We supply a big toy company that sells under its own label, and every year we sit down with them over price. They want a battery walking toy robot for children from five up, with coloured gears turning in a clear head and behind a clear chest. It has to walk on its own legs and swing its arms, and a child should be able to lift an arm and have it stay there. Plan on 60,000 a year. It's a cheap toy, so cost matters a great deal. They'll also ask for a new colour scheme most years, and I don't want to pay for new tools when they do.

It runs on two D cells (IEC R20, zinc-carbon, 3 V in all), changed without tools, and the motor side may take 1.6 W at its rated load. For the carton, keep it within 340 mm high, 165 wide and 135 deep, arms down, wherever the legs happen to stop. No more than 850 g with cells. It lives indoors on hard floors and should make at least 60 mm/s. Children will handle it roughly: 20 N sideways on a hand, 30 N squeezing the knees together, 20 N pushing a toe back, 10 N on the switch. None of that may break it. Where a leg enters the body or a foot, no gap may open to 5 mm at any point of the stride. If someone holds the legs while it runs, nothing may get hot. It has to pass EN 71 and EN 62115.

We mould plastics and press sheet metal ourselves and have our own assembly lines. Outside we have the usual people for machining, castings, wire and springs, rubber, plating, printing, motors, electronics and packaging.

# The design

## What the cells and the child ask for

The two D cells set the body. Side by side they need 2 × 34.2 = 68.4 mm, so the bay is 70 mm square and the torso 95 wide and 120 high. I take 0.7 kg for the whole toy. The hardest loads are sideways, on limbs that must also swing freely.

## Choosing the walk, the drive and the place of the cells

| Choice | Option | At the brief's limits | Result |
|---|---|---|---|
| Walk | Lift each foot | Legs 57 apart, feet 37.5 wide: the body must sway 10 mm over each foot at every step | Needs a second motion |
| | Driven wheels, still legs | Simple | Doesn't walk |
| | Shuffle on one-way wheels | One swing per leg, all wheels on the floor | Chosen |
| Drive | Worm and wheel | About 40% efficient; no intermediate speed for the displays | Out |
| | Second motor for the displays | One motor already takes the 1.6 W | Out |
| | One motor, 72:1 in spur and crown gears | About 70% efficient; displays tap the second shaft | Chosen |
| Cells | One in each leg | Legs about 38 wide, with leads flexing across both hips | Out |
| | Both in the back | Weight sits high and to the rear | Chosen, with the rear wheels at the heel |

## From the motor to the floor

The 130-size motor gives 1 mN m at 6,000 rpm. Tooth pairs of 8:32, 10:40 and 10:45 turn the crank at 83 rpm. It has 1 × 72 × 0.7 = 50 mN m, or about 40 after the displays' drag.

Two opposed cranks of 3 mm throw work in slots of the leg levers, 30.8 mm from the hip. Each leg swings asin(3/30.8) = 5.6° either way, and its 148 mm length moves the foot 28.8 mm.

- Speed: 2 × 28.8 mm × 1.39 turns/s = 80 mm/s. Each 15 mm wheel has 12 ratchet teeth, so a step can lose π × 15/12 = 3.9 mm. That leaves 69 mm/s.
- Torque: drag of a tenth of the weight needs 0.7 N × 148/30.8 × 3 = 10 mN m. Accelerating the body at 1.1 m/s² adds at most 6. The crank has 40.

Gravity pawls stop the wheels from rolling back. They hang in a slot of their own in the ankle block, so leg loads don't reach them. A second link beside each lever keeps the foot level.

## Legs under a squeeze

A 30 N squeeze at the knee bends the lever over the crank, 60 mm higher: 1.8 N m. Flat 0.8 mm sheet about 12 mm wide has a section modulus of 1.3 mm³ and would see some 1,400 MPa. With a flange 9.5 mm high it has 19 mm³ and sees 95 MPa; DC01 may yield at 140. But the flange stops 5 mm below the hip, and flat sheet 8 mm wide there takes up to 60 N × 5 mm, or 350 MPa.

A toe pushed back with 20 N puts 20 × 148/30.8 = 96 N on the crank's 3.1 mm acetal pin. The lever bears 0.95 mm from its root, so bending there is 31 MPa, about half of acetal's yield.

At the body's underside the thigh moves 4.4 mm each way. The gap of about 5 mm behind it would open to nearly 10. Ramps on the torso therefore dip 3 mm into notches in the thigh. The foot's cuff flares 10° inside toward toe and heel, to let the shin lean.

## Arms that give way

The top of each leg lever rocks an arm crank through about 10° either way. A rubber ring, squeezed 23% between crank and arm, carries that swing and slips when a child lifts the arm.

20 N on the hand, 113 mm from the shoulder, makes 2.3 N m. Shell and gearbox frame take it as a couple 24 mm apart. The hollow 12 mm trunnion sees about 16 MPa, near the 20 of HIPS, and the 4 mm steel shaft about 195 where the plastic round it narrows (95 N × 12.9 mm over 6.3 mm³; C10C wire yields at about 250).

## Gears worth looking at

An upright lay shaft at 156 rpm feeds both displays. In the chest, a 14-tooth sun drives three 28-tooth planets inside a 70-tooth ring. They have no carrier to hide them. Their skirts run on the sun's hub, which sets the depth of mesh, and the clear cover keeps them in.

In the head, a spindle ends in the cone under a standing column and, through a small crown and roller, turns two axles at 23 and 24 rpm, with a large gear at the front and back of each.

## Current and contacts

Three leads make one 3 V loop and cross no moving joint. They run between bay and gearbox. All four bronze contacts are alike and sprung, so cells from 59.5 to 61.5 mm long fit.

A resettable fuse (0.4 A hold, 0.8 A trip) joins the cells. The motor is about 2.5 Ω, so the most that 0.8 A can heat it when held is 0.8² × 2.5 = 1.6 W. The switch lever carries its own contact blade and drops behind a land in the shell at off and at on.

## Materials and processes

At 60,000 a year moulds and press tools pay, and self-coloured plastic needs no paint.

| Pieces | Material | Process and what it asks |
|---|---|---|
| Back shell, panel, limbs, feet, display gears, knob, head cone and column | HIPS | Injection moulded; 1.5 mm walls on the shells and limbs, draft |
| Chest cover, dome halves | Clear PS | Moulded in polished tools; gates hidden |
| Neck, elbow and knee bands | ABS | Moulded, then made bright |
| Claws, switch lever | ABS | Moulded |
| Battery cover | PP | Moulded; its catch must flex |
| Drive gears, cranks, bushes, ankle blocks, wheels | Acetal | Moulded; no gate on a running face |
| Gearbox frame, bracket, levers, links, soles, pawls | Steel DC01 | Stamped, zinc plated; the frame's bearing holes pierced at one station |
| Shafts, rods, pins | Cold-heading steel C10C | Headed and rolled from wire; fine knurls carry hub torque |
| Contacts, switch blade | Phosphor bronze | Stamped |
| Pivot rivet, solder tags | Brass | Rivet headed, tags stamped |
| Tyres, battery card | Rubber, card | Die-cut |

Bought: motor and its pinion, cells, fuse, screws, E-clips, rubber rings, contact rivet, crank sleeves, nylon washer and leads.

## Putting it together and getting back in

Motor, lay shaft and sun shaft go into the bracket, and the bracket into the frame. Then come the gears, cranks, legs, arms and head. These works lie in the back shell on four screws. Panel, ring, sun and planets follow, then the clear cover.

For service the cover comes off with four screws, the sun gear is pulled off its shaft, and the panel comes off with four more screws from behind. The motor's leads have a loop, so the works lift out. Limbs and dome are cemented and get replaced whole.

## Check against the brief

- **Size:** met. 304 high, 147 wide, and 92 + 28.8 = 121 deep with the feet furthest apart, within 340 × 165 × 135.
- **Mass:** met, at an estimated 700 g of 850.
- **Speed:** met by calculation, 69 to 80 mm/s on fresh cells against 60.
- **Hand, knee and toe loads:** the toe's crank pin holds. Knee: missed; the lever's flange must run on past the hip. Hand: not shown; the trunnion's sharp root needs a radius, and its notch a sum. Cemented seams, and the gear teeth behind a pushed toe, are to be tested.
- **Switch, 10 N:** the 4.4 × 3.2 mm stem, loaded 18 mm beyond its stop, sees 17 MPa, and ABS yields at about 40. Holds; to be tested.
- **3 V, 1.6 W, two D cells:** met. At its rated 0.55 A the motor gets 2.45 V behind cells and fuse, and takes 1.35 W.
- **Cells without tools:** met, by a thumb catch.
- **Leg gaps under 5 mm:** about 4 mm by estimate; to be tested.
- **Held legs:** missed. I expect about 0.85 A, barely above the fuse's trip. Cells 6% down would no longer trip it, and the motor would stand still and take up to 1.6 W for as long as the legs are held. Before release the crank wheel must drive its shaft through a slip clutch, which the model doesn't have, set between the 16 mN m that walking takes and the 40 the motor gives. Its friction faces and spring have still to be worked out, so that the grip stays between those two when greased and when worn. Slipping at 40 mN m and 83 rpm it would make 0.04 × 8.7 = 0.35 W of heat. Its grip and warmth are to be tested.
- **Arms that swing and stay put:** grip of the ring to be tested.
- **New colours without new tools:** met; planets and head gears already share moulds between colours.
- **EN 71, EN 62115:** to be tested. The slit between arm and body is 2 to 5 mm wide; it doesn't close as the arm swings, but needs a look.
- **Cost:** not costed; that must be done before you talk price.

The weak spot is tipping backward. The rear wheels stand only 28 mm behind a centre of mass about 153 mm up, so it goes over on a slope of about 10°, or 9° with heavier alkaline cells. Each step's start at 1.1 m/s² uses up 6° of it. That stays open: the heel and its wheels must move back, and the depth limit leaves 14 mm for it.

design.py (build123d, millimetres) builds the pieces and their assembly, and ends with product, the parts list, where each made piece names the folder of its shop programs. Its other words: bodies: what moves as one, the first standing still; joins: how the copies of a body hold; joints: a tree, each at 0 in the pose drawn; stops: copies that meet at the end of a range; loops: pins that close a linkage; couples: gears, screws, belts and cables; followers: pushed along until they touch; rolls: how it runs on the floor; cables: drawn only; order: each copy with the way it comes from, and how far; show: about six seconds of the product at work; along: threaded on before the wire is fixed; bends: pressed aside as the other moves; limbs: a latch, tab or flap that bends as part of its piece; yearly: how many are made in a year; spec: the ratings, loads, sizes and flows of such a product; drives: what moves each axis. Part 1 of 3:

FILE: design.py
"""See-Thru Robot: a battery walking toy with display gears in a clear head and behind a clear chest.

It faces -y; its left side is +x. One motor shuffles the legs, swings the arms and turns both displays.
Pieces of the torso are measured from the middle of its underside, those of the head from the middle of its top.
"""
from math import acos, asin, atan2, cos, degrees, hypot, pi, radians, sin, sqrt, tan

from build123d import *


ADD, CUT, KEEP = Mode.ADD, Mode.SUBTRACT, Mode.INTERSECT
UP, DOWN, FRONT, BACK, LEFT, RIGHT = (0, 0, 1), (0, 0, -1), (0, -1, 0), (0, 1, 0), (1, 0, 0), (-1, 0, 0)
BOTH = (1, -1)
DRAFT, PIN_DRAFT = 1.0, 0.6
RUN = 0.1  # play of a shaft in its hole, on the diameter
GRIP, HIPS_GRIP = 0.03, 0.02  # interference of acetal and HIPS hubs, which only centres them: a fine knurl carries the torque
SQUARE_GRIP, BUSH_GRIP = 0.05, 0.08  # interference of a crank on its square, and of a bush in its sheet

# Torso
TORSO_Z, TORSO_W, TORSO_H, SHELL_D, WALL = 118, 95, 120, 38, 1.5
BEVEL = {-1: (37.5, 31), 1: (41, 33)}  # front and back: half width of the flat face, depth at which the bevel starts
COLLAR_R, COLLAR_H, NECK_SEAT_R, GROOVE_R, GROOVE_H, SPINDLE_WAY_R = 32, 4.4, 27.6, 29.8, 2.6, 6
KEY_W, KEY_Y = 3, 27.9  # a rib in the collar's groove keeps the neck from turning
LEG_X, LEG_WAY_W, LEG_WAY = 28.5, 26.4, {-1: 27.5, 1: 25.5}
# A guard at each end of a leg's way dips into the thigh, so that no gap there opens to 5 mm
GUARD_W, GUARD_L, GUARD_DROP, THIGH_LIP = 18.8, 7.2, 3, TORSO_Z - 3.3
SHOULDER_Z, TRUNNION_D = 97.5, 12
WELLS = [(x * s, z) for x, z in ((20, 114), (10, 6)) for s in BOTH]
WELL_D, WELL_WALL, WELL_END, POST_END, WELL_FLOOR, POST_D, PILOT_D = 6.5, 1.2, -4.5, -3.3, -1.3, 5.8, 2.3
BAY_W, BAY_H, BAY_Z, BAY_FLOOR, BAY_WALL = 70, 70, 59.5, 14, 1.6
FRAME_SCREWS = [(13 * s, z) for z in (19.6, 99.6) for s in BOTH]
LEAD_D, LEAD_GRIPS = 1.1, [(-6, 45), (3, 45), (8, 84)]
TAB_ZS, TAB_W, TAB_SLOT_X, CATCH_X, CATCH_Z, CATCH_W = (34, 84.5), 5, (-39.05, -36.7), 39.2, 55.5, 10
SWITCH_Z, SWITCH_SWING, SWITCH_STUD, SWITCH_BOSS = 107, 23, (-7.3, 105.7), 0.6
LEVER_L, LEVER_W, LEVER_T, BLADE_T, BLADE_PEG, TAG_T, TAG_L, TAG_TURN = 31, 4.4, 2.5, 0.2, 6, 0.3, 5.5, 30
SWITCH_Y, SLOT_Y = SHELL_D - WALL - SWITCH_BOSS - TAG_T, COLLAR_R + 0.3
# A ridge on the lever rides over a land in the slot, and drops in behind it at off and at on
STEM_ROOT, RIDGE_SPAN, RIDGE_H, RIDGE_TOP, RIDGE_FLANK, DETENT = 3.5, (10.5, 14), 0.5, 0.4, 40, 0.35
RIVET_D, RIVET_BORE, RIVET_ROLL = 2, 1.3, 0.55
PIVOT_D, PIVOT_HEAD, SWITCH_CORD, SWITCH_RING = 3, (6.4, 0.9), 1.5, 1.2  # the pivot's shoulder sets the squeeze of a rubber ring at 20%
PIVOT_L = BLADE_T + LEVER_T + SWITCH_RING

# Cells and contacts (IEC R20: 34.2 across at most, 59.5 to 61.5 long; drawn with the longest)
CELL_D, CELL_L, CELL_PIP, CELL_X, CARD_T = 34, 61.5, 1.5, 17.15, 0.3
CELL_Y, CELL_Z = BAY_FLOOR + CARD_T + CELL_D / 2, BAY_Z - CELL_L / 2
STRIP_T, STRIP_W, STRIP_TAG_W, STRIP_R, STRIP_FOOT, STRIP_TAG = 0.4, 7.5, 5, 0.8, 1.2, 1.8
BAY_LOW, BAY_HIGH = BAY_Z - BAY_H / 2 + 0.45, BAY_Z + BAY_H / 2 - 0.45  # the pads on which the contacts lie
CONTACTS = [(s * CELL_X, z, way) for z, way in ((BAY_LOW, 1), (BAY_HIGH, -1)) for s in BOTH]
# A tongue gives 2.3 N/mm and is bent 7 degrees (2.2 mm) further than it sits: the shortest cell, at 140 g, still meets the upper one with 2 N.
# Ribs stop the cell 0.3 further on, where the tongue is strained by 0.46%
CONTACT_RISE, CONTACT_CREST, CONTACT_FREE, CELL_STOP = CELL_Z - BAY_LOW, CELL_Y + 1.5 - BAY_FLOOR, 7, 0.3
TIP_ANGLE, TIP_R, TIP_L = 45, 1.2, 4.4  # the tip turns toward the wall and leads the cell in
VAULT_R, VAULT_Y, COVER_WALL, COVER_W, COVER_H = 18.4, 34, 1.3, 74, 74

# Chest display
PANEL_Y, PANEL_W, PANEL_Z = -29, 87.6, (2.6, 116)
CHEST_SCREWS = [(30 * s, z) for z in (10, 111.5) for s in BOTH]
CHEST_SCREW_SEAT = -34
SUN_Z, CHEST_M, SUN_TEETH, PLANET_TEETH, RING_TEETH = 64, 0.8, 14, 28, 70
RING_R, RING_H, DISPLAY_T, RING_PEG_R = 34.7, 6.7, 2.9, 33.8
SKIRT_D, SUN_HUB_D = 19.4, 14.1  # the planets' skirts run on the sun's hub, which keeps their teeth from wedging
ORBIT_R = CHEST_M * (SUN_TEETH + PLANET_TEETH) / 2
PLANET_STEP = 360 / (SUN_TEETH + RING_TEETH)  # a planet meshes with both at these steps only
PLANET_SPACING = (SUN_TEETH + RING_TEETH) // 3  # they are laid in evenly spread, with 5.5 between their tips
PLANETS = {colour: (4 + k * PLANET_SPACING, holes) for k, (colour, holes) in enumerate((("Green", 61), ("Red", 65), ("Blue", 23)))}  # steps round the orbit, slope of the row of holes

# Head
HEAD_Z = TORSO_Z + TORSO_H
NECK_RINGS, NECK_RING_H, NECK_FOOT, NECK_FLOOR = (27.3, 25.4, 23.5), 2.4, 4.3, 8.5
DOME_R, DOME_B, DOME_Z, DOME_WALL, SPIGOT_R, STUB_R, STUB_TOP = 43.5, 25, 35, 1.3, 21, 6.3, 63.5
SPIGOT_END = NECK_FLOOR + 0.1  # room for cement and for the stub of the gate
KNOB_D, KNOB_Z, KNOB_H = 16, 59.7, 6.5
COLUMN_D, COLUMN_FOOT, COLUMN_TOP = 10, 24, 53
STEM_D, STEM_L, STEM_FLAT, CONE_KEY = 6.3, 9, 2.5, (2, 1)  # a flat and a key set the gears square to the chest
HEAD_M, BIG_TEETH, SMALL_TEETH, HEAD_GEAR_Y, AXLE_Z, AXLE_D = 0.7, 46, 43, 11.5, 33.6, 2.5
AXLE_X = HEAD_M * (BIG_TEETH + SMALL_TEETH) / 4 + 0.05
GREEN_TEETH, ROLLER_TEETH, HEAD_CROWN_TEETH, GREEN_Y, ROLLER_Y = 32, 16, 20, (6.8, 9.8), (5.5, 11.2)
ROLLER_Z = AXLE_Z - sqrt((HEAD_M * (GREEN_TEETH + ROLLER_TEETH) / 2 + 0.05) ** 2 - AXLE_X**2)

# Gearbox: 8:32, 10:40 and 10:45 give 72:1, 83 rpm at the crank
M, SHIFT, SHAFT_D, ROD_D, SPINDLE_D = 0.5, 0.3, 2, 3, 2.5
MOTOR_TEETH, CROWN_TEETH, PINION_TEETH, WHEEL_TEETH, CRANK_TEETH, LAY_TEETH = 8, 32, 10, 40, 45, 24
SHEET, FRAME_X, FRAME_Y, FRAME_Z = 0.8, 23.5, (-22, 9.8), (10.9, 103)
BUSH_WALL, FLANGE = 1, 0.8
MOTOR_W, MOTOR_Y, MOTOR_Z, MOTOR_L = 15, -6, 50.3, 25
# The motor lies against the frame's side, and the crown's shaft hangs by its head on that same side: the tooth force finds no play to take up
MOTOR_X, CROSS_HEAD_X = FRAME_X - SHEET - MOTOR_W / 2, FRAME_X + FLANGE + 0.02
DECKS, BRACKET_X, BRACKET_Y, BRACKET_TABS, BRACKET_TAB_W = (MOTOR_Z - SHEET, MOTOR_Z + MOTOR_L + 0.05), (-16, 21.6), -23.3, (-11, 15), 4
WHEEL_CENTRES, CRANK_CENTRES = M * (PINION_TEETH + WHEEL_TEETH) / 2, M * (PINION_TEETH + CRANK_TEETH) / 2
LAY_Y = -WHEEL_CENTRES
CRANK = (-4, 15)  # y and z of the three cross shafts
SECOND = (LAY_Y, CRANK[1] + sqrt(CRANK_CENTRES**2 - (CRANK[0] - LAY_Y) ** 2))
FIRST = (MOTOR_Y, SECOND[1] + sqrt(WHEEL_CENTRES**2 - (MOTOR_Y - LAY_Y) ** 2))
PINION_R = M * (PINION_TEETH / 2 + SHIFT)  # from a pinion's axis to the middle of its teeth
CROWN_X = MOTOR_X - M * (MOTOR_TEETH / 2 + SHIFT)
LAY_FLOAT = 0.05  # each way, between clip and pinion; hubs that set an end play are pressed home on a shim
HUB_END, LAY_HUB, PINION_L = FRAME_X - SHEET - 0.08, SUN_Z - PINION_R - MOTOR_Z - LAY_FLOAT, 5.8
SUN_BOSS_Y = BRACKET_Y - FLANGE - 0.25  # a boss of the panel keeps the sun's bush in
THROW, CRANK_PIN_D, CRANK_X, CRANK_T, CRANK_SEAT = 3, 4, FRAME_X + FLANGE + 0.25, 3, 2.15
SLEEVE_WALL, SLEEVE_L = 0.4, 3  # a brass sleeve, loose on the crank's pin, rolls in the lever's slot (DIN 7340 A4 x 0.4 x 3)
JOURNAL_D, JOURNAL_L, SQUARE, SQUARE_L = 5.6, 5, 2.25, 4.6
LAY_SPAN, SUN_SPAN, SPINDLE_SPAN = (SECOND[1] + 3.8, 83), (-35.7, -16.4), (73.5, TORSO_H + 22)

# Legs, measured from the floor under the leg's middle
HIP_Y, LINK_Y, HIP_Z, ANKLE_Z, LEVER_SHEET, ARM_CRANK_R = 3, -17, 163, 15, 0.8, 18.5
KNEE_Z, LIMB_WALL, CREASE = 73, 1.5, 3
LEG_ROWS = [(21.5, -24, 19.5, 10.6), (KNEE_Z - 3, -30.3, 25, 15), (KNEE_Z + 3, -30.3, 25, 15), (121, -22, 20, 12)]  # z, front, back, half width
LEG_PEGS, LEVER_PEGS = [(-26.2, 63), (-25.6, 87), (17.8, 35), (18.2, 108)], (45, 114)
PEG_HOLE_D, PEG_SLOT_L = 2.5, 3.3  # the upper peg locates the leg on its lever; the lower lies in a slot, which takes up the moulding's shrinkage
PEG_TIP_D, PEG_TIP_L, PEG_TIP_PLAY, PEG_SOCKET_L = 1.9, 2, 0.3, 3  # beyond the lever, each of these pegs is cemented into the other half's boss
FOOT_Y, FOOT_W, FOOT_RIM, FOOT_TOP, CUFF_Y, CUFF_W, CUFF_TOP = (-47, 45), 37.5, 1.8, 20.5, (-27.3, 22.8), 27.4, 24.5
CUFF_WALL, CUFF_CORE_Z, CUFF_FLARE = 1.4, FOOT_TOP - 3, 10  # inside, the cuff flares toward toe and heel
# The rear wheels stand at the very heel, 28 behind the centre of mass
WHEEL_YS, WHEEL_D, RATCHET_R, RATCHET_TEETH, RATCHET_W, TYRE_W, TYRE_SEAT = (-27, 34.5), 15, (4.5, 5.5), 12, 6.4, 3, 8.6
SOLE_Z, SOLE_X, SOLE_SHEET, SOLE_SCREWS, PAWL_T, PAWL_AT = FOOT_RIM + 1.8, 9.8, 0.6, [(0, -37.2), (-4.5, 23.8)], 0.8, (90, 80)
EYE_R, ANKLE_SLOT, ANKLE_FIN, ANKLE_BLOCK_Y, ANKLE_PEG_D = 4, 1, 1.1, (-19.2, 13), 2.3
PAWL_X, ANKLE_PEG_Y, ANKLE_DECK, CRADLE_TOP = ANKLE_SLOT + ANKLE_FIN, (HIP_Y + LINK_Y) / 2, ANKLE_Z - EYE_R - 0.15, ANKLE_Z - 2.45

# Arms, measured from the shoulder's axis with the upper arm plumb
ARM_X, ARM_POSE = 61.5, {1: 13.5, -1: 17.5}
BLOCK_W, BLOCK_D, BLOCK_Z = 24.4, 33.4, (-14.4, 11.4)
UPPER_W, FOREARM_W, ARM_D, FOREARM_L, ELBOW_BEND, ELBOW_R, ELBOW = 20.6, 18.4, 25.5, 37, 45, 4, (-14.5, -54.9)
ARM_PEGS = [(-11.4, 6.2), (11.4, 6.2), (11.9, -50), (-20, -97.4)]
CLAW_W, CLAW_R, CLAW_T, CLAW_GAP, WRIST_D, TONGUE = 14.6, 12, 3.6, 13, 16, (3.4, 9)
CUP_X, CUP_D, STUB_D, RING_CORD, ARM_SHAFT_D, ARM_SEAT = (29.5, 35.8), 12.2, 7, 1.5, 4, 20.5  # shaft and friction seat of the arm


# ---------------------------------------------------------------- shapes that recur

def slope(angle):
    return tan(radians(angle))


def polar(r, angle, about=(0, 0)):
    return about[0] + r * cos(radians(angle)), about[1] + r * sin(radians(angle))


def bearing(a, b):
    return degrees(atan2(b[1] - a[1], b[0] - a[0]))


def peg(at, way, d, length, draft=PIN_DRAFT):
    """A boss or core pin of diameter d at its root."""
    plane = Plane(at, z_dir=way)
    return Solid.make_cone(d / 2, d / 2 - length * slope(draft), length, plane) if draft else Solid.make_cylinder(d / 2, length, plane)


def slab(x, y, z):
    """A box between the given limits."""
    x, y, z = sorted(x), sorted(y), sorted(z)
    return Solid.make_box(x[1] - x[0], y[1] - y[0], z[1] - z[0], Plane((x[0], y[0], z[0])))


def ruled(*outlines):
    return Solid.make_loft([Wire.make_polygon(points) for points in outlines], ruled=True)


def pad(axis, start, end, u, v, draft=DRAFT):
    """A rib or pocket along axis 0, 1 or 2, which spans u and v on the other two at start and narrows toward end."""
    (u0, u1), (v0, v1), outlines = sorted(u), sorted(v), []
    for at, d in ((start, 0), (end, abs(end - start) * slope(draft))):
        corners = [[u0 + d, v0 + d], [u1 - d, v0 + d], [u1 - d, v1 - d], [u0 + d, v1 - d]]
        outlines.append([(*c[:axis], at, *c[axis:]) for c in corners])
    return ruled(*outlines)


def about(middle, width):
    return middle - width / 2, middle + width / 2


def turned(points):
    """A solid of revolution about z from (radius, z) points."""
    return Solid.revolve(Face(Wire.make_polygon([(r, 0, z) for r, z in points])), 360, Axis.Z)


def socket(z, way, d, depth, lead=0.3, relief=0.0):
    """The bore of a hub, from its mouth at z, with a lead-in; a long one is relieved and drafted at first."""
    mouth = [(d / 2 + lead, z)] + [(d / 2 + lead / 2, z + way * relief)] * bool(relief)
    return turned([(0, z), *mouth, (d / 2, z + way * (relief + lead)), (d / 2, z + way * depth), (0, z + way * depth)])


def tooth_angle(teeth, shift, r):
    """Half the angle that an involute tooth of module 1 fills at radius r."""
    pressure = acos(min(1, teeth / 2 * cos(radians(20)) / r))
    return (pi / 2 + 2 * shift * slope(20)) / teeth + slope(20) - radians(20) - tan(pressure) + pressure


def gear_face(module, teeth, shift=0.0, addendum=0.9, dedendum=1.25, thinner=0.12):
    """Involute teeth, the first on +x; thinner, in modules, is this wheel's share of the backlash."""
    root, tip = teeth / 2 + shift - dedendum, teeth / 2 + shift + addendum
    start = max(root, teeth / 2 * cos(radians(20)))
    undercut = start > root + 0.15
    radii = [root] * undercut + [start if undercut else root, (start + tip) / 2, tip]
    flank = [(r * module, degrees(tooth_angle(teeth, shift, r) - thinner / teeth)) for r in radii]
    edges = []
    for k in range(teeth):
        rise, fall, following = ([polar(r, 360 * n / teeth + way * a) for r, a in flank] for n, way in ((k, -1), (k, 1), (k + 1, -1)))
        for points in (rise, fall):
            edges += [Edge.make_line(*points[:2])] * undercut + [Edge.make_three_point_arc(*points[-3:])]
        edges += [Edge.make_line(rise[-1], fall[-1]), Edge.make_line(fall[0], following[0])]
    return Face(Wire(edges))


def gear(module, teeth, z0, z1, **form):
    return Solid.extrude(gear_face(module, teeth, **form).moved(Pos(0, 0, z0)), (0, 0, z1 - z0))


def pinion_teeth(z0, z1):
    return gear(M, PINION_TEETH, z0, z1, shift=SHIFT, addendum=0.85, thinner=0.08)


def crown_teeth(module, teeth, pinion, shift, width):
    """Face-gear teeth that point up, with a gap on +x; z = 0 is their middle, and they stand on z = -1.15 modules."""
    sections = []
    for r in (teeth / 2, teeth / 2 + width / module):
        rolling = r * pinion / teeth
        lean = tan(acos(teeth / 2 * cos(radians(20)) / r))
        half = rolling * (pi / pinion - tooth_angle(pinion, shift, rolling)) - 0.1 + (pinion / 2 + shift - rolling) * lean
        top, foot = max(half - 0.75 * lean, 0.22), min(half + 1.25 * lean, pi * r / teeth - 0.25)
        sections.append([(r * module, y * module, z * module) for y, z in ((-foot, -1.25), (foot, -1.25), (top, 0.75), (-top, 0.75))])
    tooth = ruled(*sections)
    return [tooth.rotate(Axis.Z, 360 * (k + 0.5) / teeth) for k in range(teeth)]


def meshed(angle, teeth, other_teeth, line):
    """Where a tooth of the other wheel stands, if one of this wheel stands at angle and the other lies toward line."""
    return line + 180 + 180 / other_teeth - (angle - line) * teeth / other_teeth


def strip_section(start, heading, moves, t):
    """The section of a bent strip in y and z, to the left of a path of lengths and (angle, inner radius) bends."""
    edges, at = [], start
    ends = [(at, polar(t, heading + 90, at))]
    for move in moves:
        if isinstance(move, tuple):
            angle, r = move
            way = 1 if angle > 0 else -1
            radii = (r + t, r)[::way]
            centre = polar(radii[0], heading + 90 * way, at)
            arcs = [[polar(radius, heading - 90 * way + angle * f, centre) for f in (0, 0.5, 1)] for radius in radii]
            edges += [Edge.make_three_point_arc(*arc) for arc in arcs]
            at, heading = arcs[0][-1], heading + angle
        else:
            to = polar(move, heading, at)
            edges += [Edge.make_line(at, to), Edge.make_line(polar(t, heading + 90, at), polar(t, heading + 90, to))]
            at = to
    ends.append((at, polar(t, heading + 90, at)))
    return Plane.YZ * Face(Wire(edges + [Edge.make_line(*end) for end in ends]))


# ---------------------------------------------------------------- torso

def torso_half(side, wall=0.0):
    """The outside of the front (-1) or back (1) half, or with wall the room in it."""
    face, bevel = BEVEL[side]
    half, past = TORSO_W / 2 - wall, -1 if wall else 0
    plan = [(half - past * slope(DRAFT), past), (half - bevel * slope(DRAFT), bevel - wall / 2), (face - wall / 3, SHELL_D - wall)]
    with BuildPart() as body:
        with BuildSketch():
            Polygon(*[(x * side, y * side) for x, y in plan], *[(-x * side, y * side) for x, y in plan[::-1]], align=None)
        extrude(amount=TORSO_H)
        add(pad(1, -side, 40 * side, (-60, 60), (wall - slope(DRAFT), TORSO_H - wall + slope(DRAFT))), mode=KEEP)
        fillet([e for e in body.edges() if e.center().Y * side > 1], 0.5 if wall else 1.2)
    return body.part


def collar_disc(side, r, z0, z1):
    """A half disc on the torso's top whose flat faces have draft."""
    return peg((0, 0, z0), UP, 2 * r, z1 - z0, 0) & pad(1, 0, 40 * side, (-50, 50), (z0, z1), PIN_DRAFT)


def shell_ways(side):
    """What opens through the rim of either half: the neck's seat, the shoulders and the legs."""
    return [
        collar_disc(side, GROOVE_R, TORSO_H, TORSO_H + GROOVE_H),
        peg((0, 0, TORSO_H + 1), UP, 2 * NECK_SEAT_R, COLLAR_H + 2, 0),
        peg((0, 0, TORSO_H - 4), UP, 2 * SPINDLE_WAY_R, 5, 0),
        *[peg((s * (TORSO_W / 2 - 4), 0, SHOULDER_Z), (s, 0, 0), TRUNNION_D + 0.3, 7, 0) for s in BOTH],
        *[pad(1, 0, LEG_WAY[side] * side, about(LEG_X * s, LEG_WAY_W), (-3, 4)) for s in BOTH],
    ]


def seam_ribs():
    """Ribs in the back that reach past the seam and line up the chest cover"""
    inner = TORSO_W / 2 - WALL
    ribs = [pad(1, BEVEL[1][1], 0, (s * (inner - 2.2), s * (inner + 0.7)), about(z, 1.5), 0.5) & torso_half(1, 0.6) for s in BOTH for z in (14, 60, 110)]
    return ribs + [slab((s * (inner - 1.9), s * (inner - 0.12)), (-2, 0), about(z, 0.9)) for s in BOTH for z in (14, 60, 110)]


def leg_guards(side, low=0.0, high=WALL):
    """A ramp at this end of each leg's way, which follows the swing of the thigh's lip; low and high are measured from its underside"""
    root = LEG_WAY[side] * slope(DRAFT)
    rows = [(LEG_WAY[side], root, GUARD_W / 2), (LEG_WAY[side] - GUARD_L, root - GUARD_DROP, GUARD_W / 2 - GUARD_L * slope(DRAFT))]
    corners = ((-1, low), (1, low), (1, high), (-1, high))
    return [ruled(*[[(s * LEG_X + k * half, y * side, z + dz) for k, dz in corners] for y, z, half in rows]) for s in BOTH]


def torso_shell(side):
    with BuildPart() as shell:
        add(torso_half(side))
        add(collar_disc(side, COLLAR_R, TORSO_H - 1.2, TORSO_H + COLLAR_H))
        fillet([e for e in shell.edges() if e.center().Z > TORSO_H + 3 and e.center().Y * side > 1], 1.2)
        add(torso_half(side, WALL), mode=CUT)
        add(shell_ways(side), mode=CUT)
        add(leg_guards(side))
    return shell.part


def back_pockets():
    """What is sunk into the back from outside: the bay, the screw wells and the switch's slot."""
    top = TORSO_H - SHELL_D * slope(DRAFT) - SWITCH_Z
    slot = top * slope(SWITCH_SWING) + LEVER_W / 2 / cos(radians(SWITCH_SWING)) + 0.1
    return [
        pad(1, SHELL_D, BAY_FLOOR, about(0, BAY_W), about(BAY_Z, BAY_H)),
        pad(1, SHELL_D, SLOT_Y, (-slot, slot), (TORSO_H - 2.4, TORSO_H + 2), PIN_DRAFT),
        *[peg((x, SHELL_D, z), FRONT, WELL_D, SHELL_D - WELL_FLOOR) for x, z in WELLS],
    ]


def catch_window():
    return slab((CATCH_X - 2, CATCH_X + 0.6), (SHELL_D - WALL - 1, SHELL_D + 1.6), about(CATCH_Z, CATCH_W - 3))


def detent_land():
    """It fills the switch's slot between the two places of the lever's ridge, whose flanks its ends follow"""
    ridge, top, outlines = SWITCH_Y - BLADE_T - LEVER_T - RIDGE_H, TORSO_H - SLOT_Y * slope(DRAFT), []
    for y in (SLOT_Y, ridge + DETENT):
        inset = (RIDGE_TOP / 2 + (y - ridge) / slope(RIDGE_FLANK) + 0.03) / cos(radians(SWITCH_SWING))
        ends = [((z - SWITCH_Z) * slope(SWITCH_SWING) - inset, z) for z in (top - WALL, top)]
        outlines.append([(x, y, z) for x, z in ends] + [(-x, y, z) for x, z in ends[::-1]])
    return ruled(*outlines)


def make_back_shell():
    inside, floor = SHELL_D - WALL, BAY_FLOOR - BAY_WALL
    with BuildPart() as shell:
        add(torso_shell(1))
        add(seam_ribs())
        add(pad(1, GROOVE_R + 0.5, KEY_Y, about(0, KEY_W), (TORSO_H - 1, TORSO_H + GROOVE_H + 0.5)))
        add(pad(1, inside, floor, about(0, BAY_W + 2 * BAY_WALL), about(BAY_Z, BAY_H + 2 * BAY_WALL)))
        for x, z in WELLS:
            add(peg((x, inside, z), FRONT, WELL_D + 2 * WELL_WALL, inside - WELL_END))
            way = 1 if z > TORSO_H / 2 else -1
            add(pad(1, inside, 0.5, about(x, 5.4), (z, z + way * 5), PIN_DRAFT) & torso_half(1, 0.6))  # ties the well to the wall
        # Posts for the gearbox, tied to the bay, and pairs of pips that grip the leads
        for x, z in FRAME_SCREWS:
            add(peg((x, inside, z), FRONT, POST_D + 0.5, inside - FRAME_Y[1], 0.5))
            add(pad(1, inside, floor, about(x, 4.8), (z, z + (4.6 if z < BAY_Z else -4.6)), 0.5))
        add([peg((x + s * (LEAD_D + 1.4) / 2, floor, z), FRONT, 1.5, 2.2) for x, z in LEAD_GRIPS for s in BOTH])
        add(peg((0, inside, SWITCH_Z), FRONT, 6, SWITCH_BOSS))
        for x, z in (polar(5.2, TAG_TURN - 90 + 27 * s, (0, SWITCH_Z)) for s in BOTH):
            add(peg((x, inside, z), FRONT, 1.25, SWITCH_BOSS + TAG_T))  # the pivot's tag lies between these pips
        add(back_pockets(), mode=CUT)
        add(detent_land())
        for x, z in WELLS:
            add(peg((x, WELL_END, z), BACK, POST_D + 0.2, POST_END - WELL_END), mode=CUT)
            add(peg((x, WELL_END, z), BACK, 3.1, 4, 0), mode=CUT)
        add([peg((x, FRAME_Y[1], z), BACK, PILOT_D, 25, 0.5) for x, z in FRAME_SCREWS], mode=CUT)
        add([peg((x, SHELL_D, z), FRONT, RIVET_D + RUN, 3, 0) for x, z in ((0, SWITCH_Z), SWITCH_STUD)], mode=CUT)
        # For each contact a pad, a slot that grips its foot, and two ribs that stop the cell: higher ones beside a pip
        for x, z, way in CONTACTS:
            add(slab(about(x, STRIP_W + 3.4), (BAY_FLOOR, BAY_FLOOR + 2.9), (z, z - way)))
            add(slab(about(x, STRIP_TAG_W + 0.2), (floor, BAY_FLOOR), (z, z + way * STRIP_T)), mode=CUT)
            high = CONTACT_RISE - CELL_STOP + CELL_PIP * (x * way < 0)
            for k in BOTH:
                rib = about(x + k * (STRIP_W / 2 + 0.9), 1.4)
                add(pad(1, BAY_FLOOR, BAY_FLOOR + 9, rib, (z - way, z + way * high)))
                with BuildSketch(Plane.YZ.offset(rib[0])):
                    with Locations((BAY_FLOOR + 9, z + way * high)):
                        RegularPolygon(2.5, 4)
                extrude(amount=1.4, mode=CUT)
        # Slots and catch for the battery cover
        add([slab(TAB_SLOT_X, (inside, SHELL_D), about(z, TAB_W + 1)) for z in TAB_ZS], mode=CUT)
        with BuildSketch(Plane.XY.offset(CATCH_Z)):
            Polygon((CATCH_X + 0.6, SHELL_D - 0.5), (CATCH_X + 2.2, SHELL_D - 0.5), (CATCH_X + 2, SHELL_D + 3.8), (CATCH_X + 0.8, SHELL_D + 3.8), (CATCH_X + 0.6, SHELL_D + 1.6), align=None)
        extrude(amount=CATCH_W / 2, both=True)
        with BuildSketch(Plane.XY.offset(CATCH_Z)):
            Polygon((CATCH_X - 0.45, SHELL_D + 1.6), (CATCH_X + 1, SHELL_D + 1.6), (CATCH_X + 0.8, SHELL_D + 3.8), (CATCH_X - 0.45, SHELL_D + 2), align=None)
        extrude(amount=CATCH_W / 2 - 1.5, both=True)
        add(catch_window(), mode=CUT)
    return shell.part


def chest_wells():
    return [peg((x, -SHELL_D, z), BACK, 4.8, SHELL_D + CHEST_SCREW_SEAT) for x, z in CHEST_SCREWS]


def make_chest_cover():
    with BuildPart() as cover:
        add(torso_shell(-1))
        for x, z in CHEST_SCREWS:
            add(peg((x, WALL - SHELL_D, z), BACK, 8, SHELL_D - WALL + PANEL_Y - 0.6, DRAFT))
            add(peg((x, PANEL_Y, z), FRONT, 2.4, 6, 0), mode=CUT)
        add(chest_wells(), mode=CUT)
        tip = GUARD_L - LEG_WAY[-1]
        add([pad(1, tip, tip - 4.2, about(s * LEG_X, 2.6), (-4, 4)) for s in BOTH], mode=CUT)  # the links swing into these slits
    return cover.part


def make_panel():
    face, back = Plane.XZ.offset(-PANEL_Y), PANEL_Y + WALL
    with BuildPart() as panel:
        with BuildSketch(face):
            with Locations((0, sum(PANEL_Z) / 2)):
                RectangleRounded(PANEL_W, PANEL_Z[1] - PANEL_Z[0], 1)
            with Locations(WELLS[:2]):
                Circle(3.3)
        extrude(amount=-WALL)
        # Low relief: two stepped bars at each top corner, the grilles' plates and the rims of the buttons and the lamp
        with BuildSketch(face):
            for s in BOTH:
                with Locations((s * 25, 111.5)):
                    RectangleRounded(34, 6.2, 1)
                with Locations((s * 26.5, 104.3)):
                    RectangleRounded(32, 6.2, 1)
                with Locations((s * 34.5, 87.2)):
                    Rectangle(12.4, 6.6)
                with Locations((s * 22.6, 15.2)):
                    Rectangle(35, 15.4)
                with Locations((s * 33.4, 31)):
                    Circle(3.4)
            with Locations((0, 107.2)):
                RectangleRounded(16, 11.6, 4.8)
        extrude(amount=0.6)
        # Lamps, keys, gauges and buttons
        with BuildSketch(face):
            with Locations((0, 107.2)):
                RectangleRounded(12.4, 8.2, 3.4)
            for s in BOTH:
                with Locations((s * 15, 111.2), (s * 23, 111.2)):
                    RectangleRounded(5, 2.8, 1)
                with Locations((s * 35.4, 111.2)):
                    RectangleRounded(2.2, 2.8, 1)
                with Locations((s * 19, 104.2), (s * 35, 104.2)):
                    RectangleRounded(8.2, 3.8, 1.4)
                with Locations((s * 39.6, 73.8)):
                    Circle(1.8)
                with Locations((s * 33.4, 31)):
                    Circle(2.6)
        extrude(amount=1.5)
        fillet(panel.faces().filter_by(Axis.Y).group_by(Axis.Y)[0].edges(), 0.7)
        with BuildSketch(face):
            for s in BOTH:
                with Locations((s * 28.7, 96.3)), GridLocations(5.5, 0, 4, 1):
                    SlotOverall(5.2, 1.8, rotation=90)
                with Locations((s * 39.6, 65.8)):
                    Rectangle(2.4, 11)
                with Locations((s * 41, 61)):
                    Rectangle(3.6, 1.4)
            with Locations((0, 29.5)), GridLocations(2.1, 0, 21, 1):
                Rectangle(1.1, 11.6)
            with Locations((0, 17.5)), GridLocations(2.1, 0, 3, 1):
                Rectangle(1.1, 13)
            with Locations((0, 99.6)), GridLocations(2.1, 0, 4, 1):
                Rectangle(1.1, 2.4)
            with Locations((0, SUN_Z)):
                Circle(RING_R + 0.3, mode=CUT)
        extrude(amount=0.7)
        # The grilles' meshes and the hatching of the two small plates
        with BuildSketch(face.offset(0.6)):
            for s in BOTH:
                for i in range(11):
                    for j in range(4):
                        x, z = s * (7.1 + 3.1 * i), 9.8 + 3.6 * j
                        if hypot(abs(x) - CHEST_SCREWS[0][0], z - CHEST_SCREWS[0][1]) > 5:
                            with Locations((x, z)):
                                Rectangle(2.1, 2.6)
                with Locations((s * 34.5, 87.2)), GridLocations(2.2, 0, 4, 1):
                    Rectangle(1, 4.6, rotation=-25)
        extrude(amount=-0.4, mode=CUT)
        # Posts for the back's screws, bosses for the cover's, and a clear way for the sun's bush
        for x, z in WELLS:
            add(peg((x, back, z), BACK, POST_D + 0.55, POST_END - back))
            add(peg((x, POST_END, z), FRONT, PILOT_D, POST_END - back - 0.6, 0.5), mode=CUT)
        for x, z in CHEST_SCREWS:
            add(peg((x, back, z), BACK, 4.8, 3.4))
            add(peg((x, PANEL_Y - 1, z), BACK, 1.75, 7, 0), mode=CUT)
        add(peg((0, back, SUN_Z), BACK, 6.8, SUN_BOSS_Y - back))
        add(peg((0, PANEL_Y, SUN_Z), BACK, SHAFT_D + 2 * BUSH_WALL + 0.6, SUN_BOSS_Y - PANEL_Y, 0), mode=CUT)
        add([peg((s * RING_PEG_R, PANEL_Y, SUN_Z), BACK, 1.6, WALL, 0) for s in BOTH], mode=CUT)
    return panel.part


def ring_room():
    return peg((0, 0, 0), UP, 2 * RING_R - 3.6, RING_H - DISPLAY_T, 2)


def make_ring_gear():
    with BuildPart() as ring:
        add(peg((0, 0, 0), UP, 2 * RING_R, RING_H, 2))
        fillet(ring.edges().sort_by(Axis.Z)[-1], 1)
        add(ring_room(), mode=CUT)
        add(gear(CHEST_M, RING_TEETH, 1, RING_H + 1, addendum=1.2, dedendum=0.7, thinner=-0.15), mode=CUT)
        add([peg((s * RING_PEG_R, 0, 0), DOWN, 1.5, 1.6) for s in BOTH])
    return ring.part


def make_sun_gear():
    top, foot = RING_H - 0.1, 0.45
    with BuildPart() as sun:
        add(gear(CHEST_M, SUN_TEETH, top - DISPLAY_T, top - 0.4))
        add(peg((0, 0, top - 1), UP, 7, 1))
        add(peg((0, 0, top - DISPLAY_T), DOWN, SUN_HUB_D, top - DISPLAY_T - foot))
        add(peg((0, 0, foot), UP, SUN_HUB_D - 2.6, top - DISPLAY_T - 1 - foot, DRAFT), mode=CUT)
        add(peg((0, 0, top - 1), DOWN, 5.4, top - 1 - foot))
        add(socket(foot, 1, SHAFT_D - HIPS_GRIP, top), mode=CUT)
        add(peg((0, 0, top), DOWN, 4.4, 0.6), mode=CUT)
    return sun.part


def make_planet():
    """It rolls loose between sun and ring, and its skirt keeps it off the panel."""
    top = RING_H + 0.2
    with BuildPart() as planet:
        add(gear(CHEST_M, PLANET_TEETH, top - DISPLAY_T, top, addendum=0.75))
        add(peg((0, 0, top - DISPLAY_T), DOWN, SKIRT_D, top - DISPLAY_T - 0.15, DRAFT))
        add(peg((0, 0, 0), UP, SKIRT_D - 2.8, top - DISPLAY_T, DRAFT), mode=CUT)
        add(peg((0, 0, top), DOWN, 17.4, 1, 20), mode=CUT)
        with GridLocations(5.9, 0, 3, 1):
            Hole(1.45)
    return planet.part


# ---------------------------------------------------------------- battery bay and switch

def vaults(wall=0.0):
    with BuildPart() as body:
        for s in BOTH:
            add(peg((s * CELL_X, VAULT_Y, 0), UP, 2 * (VAULT_R - wall), TORSO_H, 0))
        add(pad(1, SHELL_D - bool(wall), SHELL_D + 20, (-50, 50), about(BAY_Z, COVER_H - 1.6 - 2 * wall), 4), mode=KEEP)
    return body.part


def make_battery_cover():
    low, top = SHELL_D + 0.05, SHELL_D + 0.05 + COVER_WALL
    with BuildPart() as cover:
        add(vaults() & slab((-50, 50), (low, 60), (0, TORSO_H)))
        with BuildSketch(Plane.XZ.offset(-low)):
            with Locations((0, BAY_Z)):
                RectangleRounded(COVER_W, COVER_H, 1.5)
            with Locations((COVER_W / 2, CATCH_Z)):
                Rectangle(2 * (CATCH_X + 0.3) - COVER_W, CATCH_W - 3.6)  # tongue, 0.75 under the catch
        extrude(amount=-COVER_WALL)
        # A thumb presses this upright tab in to free the tongue, and lifts the cover by its bead; a rib ties it to the vault
        edge = COVER_W / 2
        with BuildSketch(Plane.XY.offset(CATCH_Z)):
            Polygon((edge, top), (edge - 0.15, top + 6.6), (edge + 0.05, top + 7), (edge + 0.05, top + 7.6), (edge - 0.3, top + 8), (edge - 1.1, top + 8), (edge - 1.25, top), align=None)
        extrude(amount=6, both=True)
        add(pad(1, low, top + 7, (CELL_X + VAULT_R / 2, edge - 0.6), about(CATCH_Z, 1.3), PIN_DRAFT))
        add(vaults(COVER_WALL), mode=CUT)
        # Two saddles in each vault, each crossed by a short rib, keep the cell on the bay's floor
        for s in BOTH:
            cell = peg((s * CELL_X, CELL_Y, 0), UP, CELL_D + 0.6, TORSO_H, 0)
            for z in about(BAY_Z, 32):
                for width, length in ((22, 1.2), (1.2, 9)):
                    add((pad(1, VAULT_Y + VAULT_R, CELL_Y + 12, about(s * CELL_X, width), about(z, length)) & vaults(0.6)) - cell)
        # Cranked tabs hook under the back's wall, and bear on their slots so that the tongue can't slide out
        x0, x1, under = TAB_SLOT_X[0] + 0.15, TAB_SLOT_X[0] + 1.3, SHELL_D - WALL - 0.15
        for z in TAB_ZS:
            with BuildSketch(Plane.XY.offset(z)):
                Polygon((x0 + 0.1, top), (x0, under), (x0 - 1, under), (x0 - 1, under - 1.1), (x1 - 0.7, under - 1.1), (x1 - 0.1, under - 0.5), (x1, low), (1 - COVER_W / 2, low), (1 - COVER_W / 2, top), align=None)
            extrude(amount=TAB_W / 2, both=True)
    return cover.part


def make_battery_card():
    with BuildPart() as card:
        with BuildSketch():
            RectangleRounded(62, 58.5, 1)
        extrude(amount=CARD_T)
    return card.part


def contact_path(folded=True):
    """Start, heading and moves of a contact: its tag behind the bay's floor, its foot, a tongue that rises to the cell, and its tip."""
    foot, bends = BAY_WALL + STRIP_FOOT - 0.2, STRIP_R + STRIP_T + TIP_R
    lift = round(degrees(atan2(CONTACT_RISE - STRIP_T, CONTACT_CREST - STRIP_FOOT)))
    climb = CONTACT_RISE - STRIP_T - bends * (1 - cos(radians(lift)))
    tongue = [(lift, STRIP_R), climb / sin(radians(lift)), (-lift - TIP_ANGLE, TIP_R), TIP_L]
    if folded:
        return (0.2 - BAY_WALL - STRIP_R, -STRIP_R - STRIP_TAG), 90, [STRIP_TAG, (-90, STRIP_R), foot, *tongue]
    tag = STRIP_TAG + pi / 2 * (STRIP_R + 0.43 * STRIP_T)
    return (0.2 - BAY_WALL - tag, 0), 0, [tag + foot, *tongue]


def make_battery_contact(folded=True):
    """The origin lies on the pad, at the bay's floor."""
    with BuildPart() as strip:
        extrude(strip_section(*contact_path(folded), STRIP_T), amount=STRIP_W / 2, both=True)
        end = strip.faces().sort_by(Axis.Y)[-1].center()
        with BuildSketch(Plane(end, x_dir=LEFT, z_dir=(0, *polar(1, 90 - TIP_ANGLE)))):
            Rectangle(STRIP_W + 2, 6)
            with Locations((0, -3.02)):
                Ellipse(STRIP_W / 2, 3, mode=CUT)
        extrude(amount=STRIP_T, both=True, mode=CUT)
        add([slab((s * STRIP_TAG_W / 2, s * STRIP_W), (-10, 0.1), (-5, 5)) for s in BOTH], mode=CUT)
    return strip.part


def make_switch_lever():
    """It lies in x and y with its pivot at the origin; the blade is on its underside."""
    with BuildPart() as lever:
        with BuildSketch():
            Circle(3.4)
            with Locations((0, LEVER_L / 2)):
                RectangleRounded(LEVER_W, LEVER_L, 1.2)
            Polygon((3.3, 0), (3.3, 8.4), (LEVER_W / 2, 9.8), (-LEVER_W / 2, 9.8), (-3.3, 8.4), (-3.3, 0), align=None)  # wider under the top
        extrude(amount=LEVER_T)
        with BuildSketch():
            with Locations((0, (LEVER_L + BLADE_PEG + 2.3) / 2)):
                RectangleRounded(LEVER_W, LEVER_L - BLADE_PEG - 2.3, 1.2)
        extrude(amount=-0.7)
        add(peg((0, BLADE_PEG, 0), DOWN, 1.6, 0.6))
        with BuildSketch(Plane.XZ.offset(-RIDGE_SPAN[1])):
            with Locations((0, LEVER_T)):
                Trapezoid(RIDGE_TOP + 2 * RIDGE_H / slope(RIDGE_FLANK), RIDGE_H, RIDGE_FLANK, align=(Align.CENTER, Align.MIN))
        extrude(amount=RIDGE_SPAN[1] - RIDGE_SPAN[0])
        Hole((PIVOT_D + 1.5 * RUN) / 2)
    return lever.part


def make_switch_blade():
    """Its curved wiper rides 0.4 up onto the fixed rivet, and presses there with about 1 N."""
    stud = (SWITCH_STUD[0], SWITCH_STUD[1] - SWITCH_Z)
    wiper = polar(hypot(*stud), bearing((0, 0), stud) - SWITCH_SWING)  # over the stud when the lever stands at on
    with BuildPart() as blade:
        with BuildSketch():
            Circle(3.2)
            SlotCenterPoint((0, BLADE_PEG / 2), (0, BLADE_PEG), 4)
            with BuildLine(mode=Mode.PRIVATE) as arm:
                TangentArc((0, BLADE_PEG), wiper, tangent=(-1, 0.3))
            SlotArc(arm.edge(), 2.8)
        extrude(amount=BLADE_T)
        Hole((PIVOT_D + 1.5 * RUN) / 2)
        with Locations((0, BLADE_PEG)):
            Hole(0.85)
    return blade.part


def make_solder_tag():
    with BuildPart() as tag:
        with BuildSketch():
            Circle(3.1)
            SlotCenterPoint((0, -TAG_L / 2), (0, -TAG_L), 3.4)
        extrude(amount=TAG_T)
        Hole((RIVET_D + RUN) / 2)
        with Locations((0, -TAG_L)):
            Hole(0.6)
    return tag.part


def rolled_tail():
    """The hollow tail of a rivet, rolled over on z = 0."""
    with BuildPart() as tail:
        Torus(RIVET_BORE / 2 + RIVET_ROLL, RIVET_ROLL)
        split(bisect_by=Plane.XY)
    return tail.part


def pivot_profile(rolled=True):
    """(radius, z) of the shoulder rivet, from its head to the floor of its hollow; z = 0 is the back's outside."""
    r, bore, seat = RIVET_D / 2, RIVET_BORE / 2, SWITCH_Y - SHELL_D
    rim, under, top = PIVOT_HEAD[0] / 2, seat - PIVOT_L, seat - PIVOT_L - PIVOT_HEAD[1]
    tail = 0 if rolled else rolled_tail().volume / (pi * (r * r - bore * bore))
    return [(0, top), (rim - 0.25, top), (rim, top + 0.25), (rim, under), (PIVOT_D / 2, under), (PIVOT_D / 2, seat), (r, seat), (r, tail), (bore, tail), (bore, -1), (0, -1)]


def make_pivot_rivet(rolled=True):
    """Its shoulder clamps the tag on the shell and carries the lever, which the rolling of its tail therefore leaves free."""
    with BuildPart() as rivet:
        add(turned(pivot_profile(rolled)))
        if rolled:
            add(rolled_tail())
    return rivet.part


# ---------------------------------------------------------------- head

def neck_room():
    return turned([(0, 0), (25.5, 0), (25.3, 4.9), (23.4, NECK_FLOOR - 1.6), (0, NECK_FLOOR - 1.6)])


def cone_key(play=0.0):
    return slab(about(0, CONE_KEY[0] + 2 * play), (CONE_R - 2 - play, CONE_R + play), (NECK_FLOOR - 0.5, NECK_FLOOR + CONE_KEY[1] + play))


def make_neck():
    with BuildPart() as neck:
        add(peg((0, 0, 0.35), UP, 2 * GROOVE_R - 0.6, GROOVE_H - 0.7, 0))
        for k, r in enumerate(NECK_RINGS):
            top = NECK_FOOT + (k + 1) * NECK_RING_H
            add(peg((0, 0, 1), UP, 2 * r, top - 1, DRAFT))
            fillet(neck.edges().filter_by(GeomType.CIRCLE).sort_by(Axis.Z)[-1], 1.4)
        add(peg((0, 0, top), DOWN, 2 * SPIGOT_R + 0.3, top - NECK_FLOOR), mode=CUT)
        add(neck_room(), mode=CUT)
        add(slab(about(0, KEY_W + 0.2), (KEY_Y - 0.3, GROOVE_R), (0, GROOVE_H)), mode=CUT)
        add(cone_key())
        Hole(SPINDLE_D / 2 + BUSH_WALL)
    return neck.part


def dome_body(wall=0.0):
    """The dome with its spigot and its top stub, or with wall the room in it; the front half of it."""
    past = 2 * bool(wall)
    with BuildPart() as dome:
        with BuildSketch(Plane.XZ):
            with Locations((0, DOME_Z)):
                Ellipse(DOME_R - wall, DOME_B - wall)
            with Locations((0, NECK_FLOOR - past)):
                Rectangle(2 * (SPIGOT_R - wall), 12, align=(Align.CENTER, Align.MIN))
            with Locations((0, STUB_TOP + past)):
                Rectangle(2 * (STUB_R - wall), 12, align=(Align.CENTER, Align.MAX))
            split(bisect_by=Plane.YZ, keep=Keep.BOTTOM)
        revolve(axis=Axis.Z, revolution_arc=180)
    return dome.part


def make_dome_half():
    with BuildPart() as half:
        add(dome_body())
        add(pad(1, 0, -50, (-60, 60), (SPIGOT_END, STUB_TOP - 0.02)), mode=KEEP)
        add(dome_body(DOME_WALL), mode=CUT)
    return half.part


def make_knob():
    """A cap over the dome's stub, with a pin that reaches down to the column."""
    with BuildPart() as knob:
        add(peg((0, 0, 0), UP, KNOB_D, KNOB_H, 3))
        fillet(knob.edges().sort_by(Axis.Z)[-1], 3)
        add(peg((0, 0, 0), UP, 2 * STUB_R + 0.2, STUB_TOP - KNOB_Z), mode=CUT)
        add(peg((0, 0, KNOB_H - 2), DOWN, 3.4, KNOB_Z + KNOB_H - 2 - COLUMN_TOP - 0.3))
    return knob.part

CONE_R, CONE_SKIRT, CONE_TOP_R, CONE_KNEE, CONE_ROOF = SPIGOT_R - DOME_WALL - 0.2, 13, 10, 21, COLUMN_FOOT - 1.3
HEAD_CROWN_Z = ROLLER_Z - HEAD_M * ROLLER_TEETH / 2  # middle of the crown's teeth
HEAD_CROWN_D, HEAD_CROWN_DISC = HEAD_M * HEAD_CROWN_TEETH + 2.6, HEAD_CROWN_Z - 1.15 * HEAD_M


def cone_room():
    return turned([(0, NECK_FLOOR - 1), (CONE_R - 1.5, NECK_FLOOR - 1), (CONE_R - 1.7, CONE_SKIRT - 0.7), (CONE_TOP_R - 1.1, CONE_KNEE - 0.9), (CONE_TOP_R - 1.2, CONE_ROOF), (0, CONE_ROOF)])


def roller_window():
    """The roller reaches the crown through the cone's top edge"""
    return pad(2, COLUMN_FOOT + 1, CONE_KNEE - 0.4, about(0, HEAD_M * ROLLER_TEETH + 0.6), (ROLLER_Y[0] - 0.4, CONE_R))


def stem(length, play=0.0):
    """A spigot with a flat toward the front; with play, the column's bore."""
    with BuildPart() as spigot:
        with BuildSketch(Plane.XY.offset(COLUMN_FOOT)):
            Circle(STEM_D / 2 + play)
            with Locations((0, -STEM_FLAT - play)):
                Rectangle(STEM_D, STEM_D, align=(Align.CENTER, Align.MAX), mode=CUT)
        extrude(amount=length, taper=PIN_DRAFT)
    return spigot.part


def make_head_cone():
    """The red cone covers the crown and carries the column."""
    with BuildPart() as cone:
        add(turned([(0, NECK_FLOOR), (CONE_R, NECK_FLOOR), (CONE_R - 0.1, CONE_SKIRT), (CONE_TOP_R + 0.2, CONE_KNEE), (CONE_TOP_R, COLUMN_FOOT), (0, COLUMN_FOOT)]))
        add(stem(STEM_L))
        add([cone_room(), roller_window(), cone_key(0.1)], mode=CUT)
        add(peg((0, 0, CONE_ROOF), UP, 3, STEM_L + 2), mode=CUT)
    return cone.part


def make_head_crown():
    """It turns with the spindle; its hub stands on the neck's bush and ends under the cone's roof"""
    foot, disc, top = NECK_FLOOR + FLANGE + 0.1, HEAD_CROWN_DISC, CONE_ROOF - 0.15
    with BuildPart() as crown:
        add(peg((0, 0, disc), DOWN, HEAD_CROWN_D, 1.4, 0))
        with Locations((0, 0, HEAD_CROWN_Z)):
            add(crown_teeth(HEAD_M, HEAD_CROWN_TEETH, ROLLER_TEETH, 0, 1.2))
        add(peg((0, 0, disc), DOWN, 5.6, disc - foot))
        add(peg((0, 0, disc), UP, 5.6, top - disc))
        add(socket(foot, 1, SPINDLE_D - GRIP, top, relief=5), mode=CUT)
    return crown.part


def column_bore():
    return stem(COLUMN_TOP - COLUMN_FOOT - 4, 0.04)


def make_head_column():
    """It stands still on the cone, and carries the two axles and the roller."""
    with BuildPart() as column:
        add(peg((0, 0, COLUMN_FOOT), UP, COLUMN_D, COLUMN_TOP - COLUMN_FOOT, 0))
        fillet(column.edges().sort_by(Axis.Z)[-1], 4)
        add(slab(about(0, 2 * AXLE_X), (-1, 1), about(AXLE_Z, 6)))
        for x, rear in ((-AXLE_X, HEAD_GEAR_Y - 1.7), (AXLE_X, GREEN_Y[0] - 0.2)):
            for way, length in ((FRONT, HEAD_GEAR_Y - 1.7), (BACK, rear)):
                add(peg((x, 0, AXLE_Z), way, 6.4, length))
                add(peg((x, way[1] * length, AXLE_Z), (0, -way[1], 0), AXLE_D + 0.4, length), mode=CUT)
        add(peg((0, 3.6, ROLLER_Z), BACK, 5, ROLLER_Y[0] - 3.75))
        add(peg((0, 4, ROLLER_Z), BACK, 3, ROLLER_Y[1] - 4))
        add(column_bore(), mode=CUT)
    return column.part


def head_gear(teeth):
    """Its inner face is z = 0."""
    with BuildPart() as wheel:
        add(gear(HEAD_M, teeth, 0, DISPLAY_T))
        add(peg((0, 0, DISPLAY_T), DOWN, HEAD_M * teeth - 4.6, 1.2, 15), mode=CUT)
        add(peg((0, 0, 1), UP, 8.2, 2.8, 5))
        add(peg((0, 0, 0), DOWN, 5.6, 1.5))
        add(socket(-1.5, 1, AXLE_D - HIPS_GRIP, 4.2), mode=CUT)
        with PolarLocations(9.8, 5):
            Hole(2)
    return wheel.part


def make_large_head_gear():
    return head_gear(BIG_TEETH)


def make_small_head_gear():
    return head_gear(SMALL_TEETH)


def make_green_wheel():
    with BuildPart() as wheel:
        add(gear(HEAD_M, GREEN_TEETH, 0, GREEN_Y[1] - GREEN_Y[0]))
        add(socket(0, 1, AXLE_D - HIPS_GRIP, 4), mode=CUT)
    return wheel.part


def make_head_roller():
    with BuildPart() as roller:
        add(gear(HEAD_M, ROLLER_TEETH, 0, ROLLER_Y[1] - ROLLER_Y[0]))
        add(socket(0, 1, 3.2, 7), mode=CUT)
    return roller.part


# ---------------------------------------------------------------- gearbox

def u_path(width, leg, t):
    """A channel, open toward +z, with its outside on z = 0."""
    return (-width / 2, leg), -90, [leg - 2 * t, (90, t), width - 4 * t, (90, t), leg - 2 * t]


FRAME_PATH = u_path(2 * FRAME_X, FRAME_Y[1] - FRAME_Y[0], SHEET)
FRAME_PLANE = Plane((0, FRAME_Y[1], 0), x_dir=UP, z_dir=FRONT)  # where the channel's own axes lie
HIPS = [(y, HIP_Z - TORSO_Z) for y in (HIP_Y, LINK_Y)]


def make_gearbox_frame():
    web = Plane.XZ.offset(-FRAME_Y[1])
    with BuildPart() as frame:
        extrude(FRAME_PLANE * strip_section(*FRAME_PATH, SHEET).moved(Pos(FRAME_Z[0], 0, 0)), amount=FRAME_Z[1] - FRAME_Z[0], dir=UP)
        chamfer(frame.edges().filter_by(Axis.X).group_by(Axis.Y)[0], 2)
        with BuildSketch(Plane.YZ):
            with Locations(FIRST, SECOND):
                Circle(SHAFT_D / 2 + BUSH_WALL)
            with Locations(CRANK):
                Circle(JOURNAL_D / 2 + RUN)
            with Locations(HIPS):
                Circle((ROD_D + RUN) / 2)
            with Locations((0, SHOULDER_Z)):
                Circle((ARM_SHAFT_D + RUN) / 2)
            with Locations((-6.5, 84.5)):
                RectangleRounded(19, 12, 3)  # grease goes in here
            with Locations((-7.5, SUN_Z)):
                RectangleRounded(19, 15, 3)  # air reaches the motor here, and a jaw backs the sun's shaft while the sun is pressed on
        extrude(amount=FRAME_X + 1, both=True, mode=CUT)
        with BuildSketch(web):
            with Locations(FRAME_SCREWS):
                Circle(1.55)
            with Locations([(x, z + SHEET / 2) for x in BRACKET_TABS for z in DECKS]):
                Rectangle(BRACKET_TAB_W + 0.1, SHEET + 0.1)
            with Locations((0, 63)):
                RectangleRounded(34, 18, 3)  # the motor's leads pass here
            with Locations((0, 21)):
                RectangleRounded(16, 12, 3)
            with Locations((0, 37)):
                RectangleRounded(32, 12, 3)
            with Locations((0, FRAME_Z[1])):
                RectangleRounded(15, 2 * (FRAME_Z[1] - DECKS[1] - 1.8), 2)  # the spindle's wheel comes down here
        extrude(amount=SHEET, mode=CUT)
    return frame.part


def bracket_path(folded=True):
    """From the lower tab forward, up the front and back to the upper tab."""
    r, tab = SHEET / 2, 2.4
    deck, front = FRAME_Y[1] - 0.1 - BRACKET_Y - 2 * SHEET, DECKS[1] - DECKS[0] - 3 * SHEET
    if folded:
        return (FRAME_Y[1] - 0.1 + r, DECKS[0] + SHEET + r + tab), -90, [tab, (-90, r), deck, (-90, SHEET), front, (-90, SHEET), deck, (-90, r), tab]
    tab += pi / 2 * (r + 0.38 * SHEET)
    return (FRAME_Y[1] - 0.1 + tab, DECKS[0] + SHEET), 180, [tab + deck, (-90, SHEET), front, (-90, SHEET), tab + deck]


def make_motor_bracket(folded=True):
    with BuildPart() as bracket:
        extrude(strip_section(*bracket_path(folded), SHEET), amount=30, both=True)
        with BuildSketch(Plane.XY.offset(DECKS[0] - 5)):
            Polygon(*[(x, y) for x, y in zip(BRACKET_X + BRACKET_X[::-1], [BRACKET_Y - 1] * 2 + [FRAME_Y[1] - SHEET] * 2)], align=None)
            with Locations([(x, FRAME_Y[1]) for x in BRACKET_TABS]):
                Rectangle(BRACKET_TAB_W, 12)
        extrude(amount=MOTOR_L + 12, mode=KEEP)
        # The motor's bosses slide into open slots, which the frame's side shuts
        for z, d in zip(DECKS, (6.1, 10.1)):
            with BuildSketch(Plane.XY.offset(z)):
                SlotCenterPoint((MOTOR_X + 6, MOTOR_Y), (MOTOR_X, MOTOR_Y), d)
                with Locations((0, LAY_Y)):
                    Circle(SHAFT_D / 2 + BUSH_WALL)
                if z == DECKS[1]:
                    Circle(SPINDLE_D / 2 + BUSH_WALL)
            extrude(amount=SHEET, mode=CUT)
        add(peg((0, BRACKET_Y, SUN_Z), BACK, SHAFT_D + 2 * BUSH_WALL, SHEET, 0), mode=CUT)
    return bracket.part


def flanged_bush(d, nose=0.0):
    """The flange stands on z = 0, and the shank is pressed into the sheet below."""
    with BuildPart() as bush:
        add(peg((0, 0, 0), UP, d + 2 * BUSH_WALL + 1.6, FLANGE, 0))
        add(peg((0, 0, 0), DOWN, d + 2 * BUSH_WALL + BUSH_GRIP, SHEET, 0))
        chamfer(bush.edges().sort_by(Axis.Z)[0], 0.15)
        if nose:
            add(peg((0, 0, 0), UP, d + 2 * BUSH_WALL, nose))
        Hole((d + 1.5 * RUN) / 2)
    return bush.part


def make_shaft_bush():
    return flanged_bush(SHAFT_D)


def make_spindle_bush():
    return flanged_bush(SPINDLE_D)


def make_sun_bush():
    """It carries the sun's shaft alone, from the bracket to the panel's face."""
    return flanged_bush(SHAFT_D, BRACKET_Y - PANEL_Y)


CLUSTER_X, SPUR_X = 10.4, (2.2, 7.8)  # the crown's back, with the face of the second wheel beside it, and the ends of that wheel's pinion


def make_crown_cluster():
    """z is the robot's x."""
    with BuildPart() as cluster:
        add(peg((0, 0, CLUSTER_X), UP, 18.6, CROWN_X - 1.15 * M - CLUSTER_X, 0))
        with Locations((0, 0, CROWN_X)):
            add(crown_teeth(M, CROWN_TEETH, MOTOR_TEETH, SHIFT, 1.1))
        add(pinion_teeth(7.3, CLUSTER_X))
        add(peg((0, 0, CLUSTER_X), UP, 4.6, HUB_END - CLUSTER_X))
        add(socket(HUB_END, -1, SHAFT_D - GRIP, HUB_END, relief=7), mode=CUT)
    return cluster.part


def make_spur_cluster():
    """z is the robot's x; the long pinion turns both the crank's wheel and the lay shaft's crown."""
    with BuildPart() as cluster:
        add(gear(M, WHEEL_TEETH, SPUR_X[1], CLUSTER_X - 0.4, shift=-SHIFT, addendum=1))
        add(pinion_teeth(*SPUR_X))
        add(peg((0, 0, 9), UP, 4.6, HUB_END - 9))
        add(socket(HUB_END, -1, SHAFT_D - GRIP, HUB_END, relief=7), mode=CUT)
    return cluster.part


def make_crank_wheel():
    with BuildPart() as wheel:
        add(gear(M, CRANK_TEETH, 0, 2.8, shift=-SHIFT, addendum=1))
        add(peg((0, 0, 0), DOWN, 6.5, 5))
        add(socket(-5, 1, ROD_D - GRIP, 8), mode=CUT)
    return wheel.part


def make_lay_crown():
    with BuildPart() as crown:
        add(peg((0, 0, -1.15 * M), DOWN, 14.2, 1.4, 0))
        add(crown_teeth(M, LAY_TEETH, PINION_TEETH, SHIFT, 1))
        add(peg((0, 0, -1), DOWN, 4.8, LAY_HUB - 1))
        add(socket(-LAY_HUB, 1, SHAFT_D - GRIP, LAY_HUB, relief=3.5), mode=CUT)
    return crown.part


def make_pinion():
    with BuildPart() as pinion:
        add(pinion_teeth(0.8, PINION_L))
        add(peg((0, 0, 0.8), DOWN, 3.9, 0.8, 0))
        add(socket(PINION_L, -1, SHAFT_D - GRIP, PINION_L), mode=CUT)
    return pinion.part


def make_spindle_wheel():
    with BuildPart() as wheel:
        add(gear(M, WHEEL_TEETH, 0, 2.2, shift=-SHIFT, addendum=1))
        add(peg((0, 0, 2), UP, 5.5, 4))
        add(peg((0, 0, 0), DOWN, 4.8, 1.1))  # keeps the bush below it in
        add(socket(6, -1, SPINDLE_D - GRIP, 8), mode=CUT)
    return wheel.part
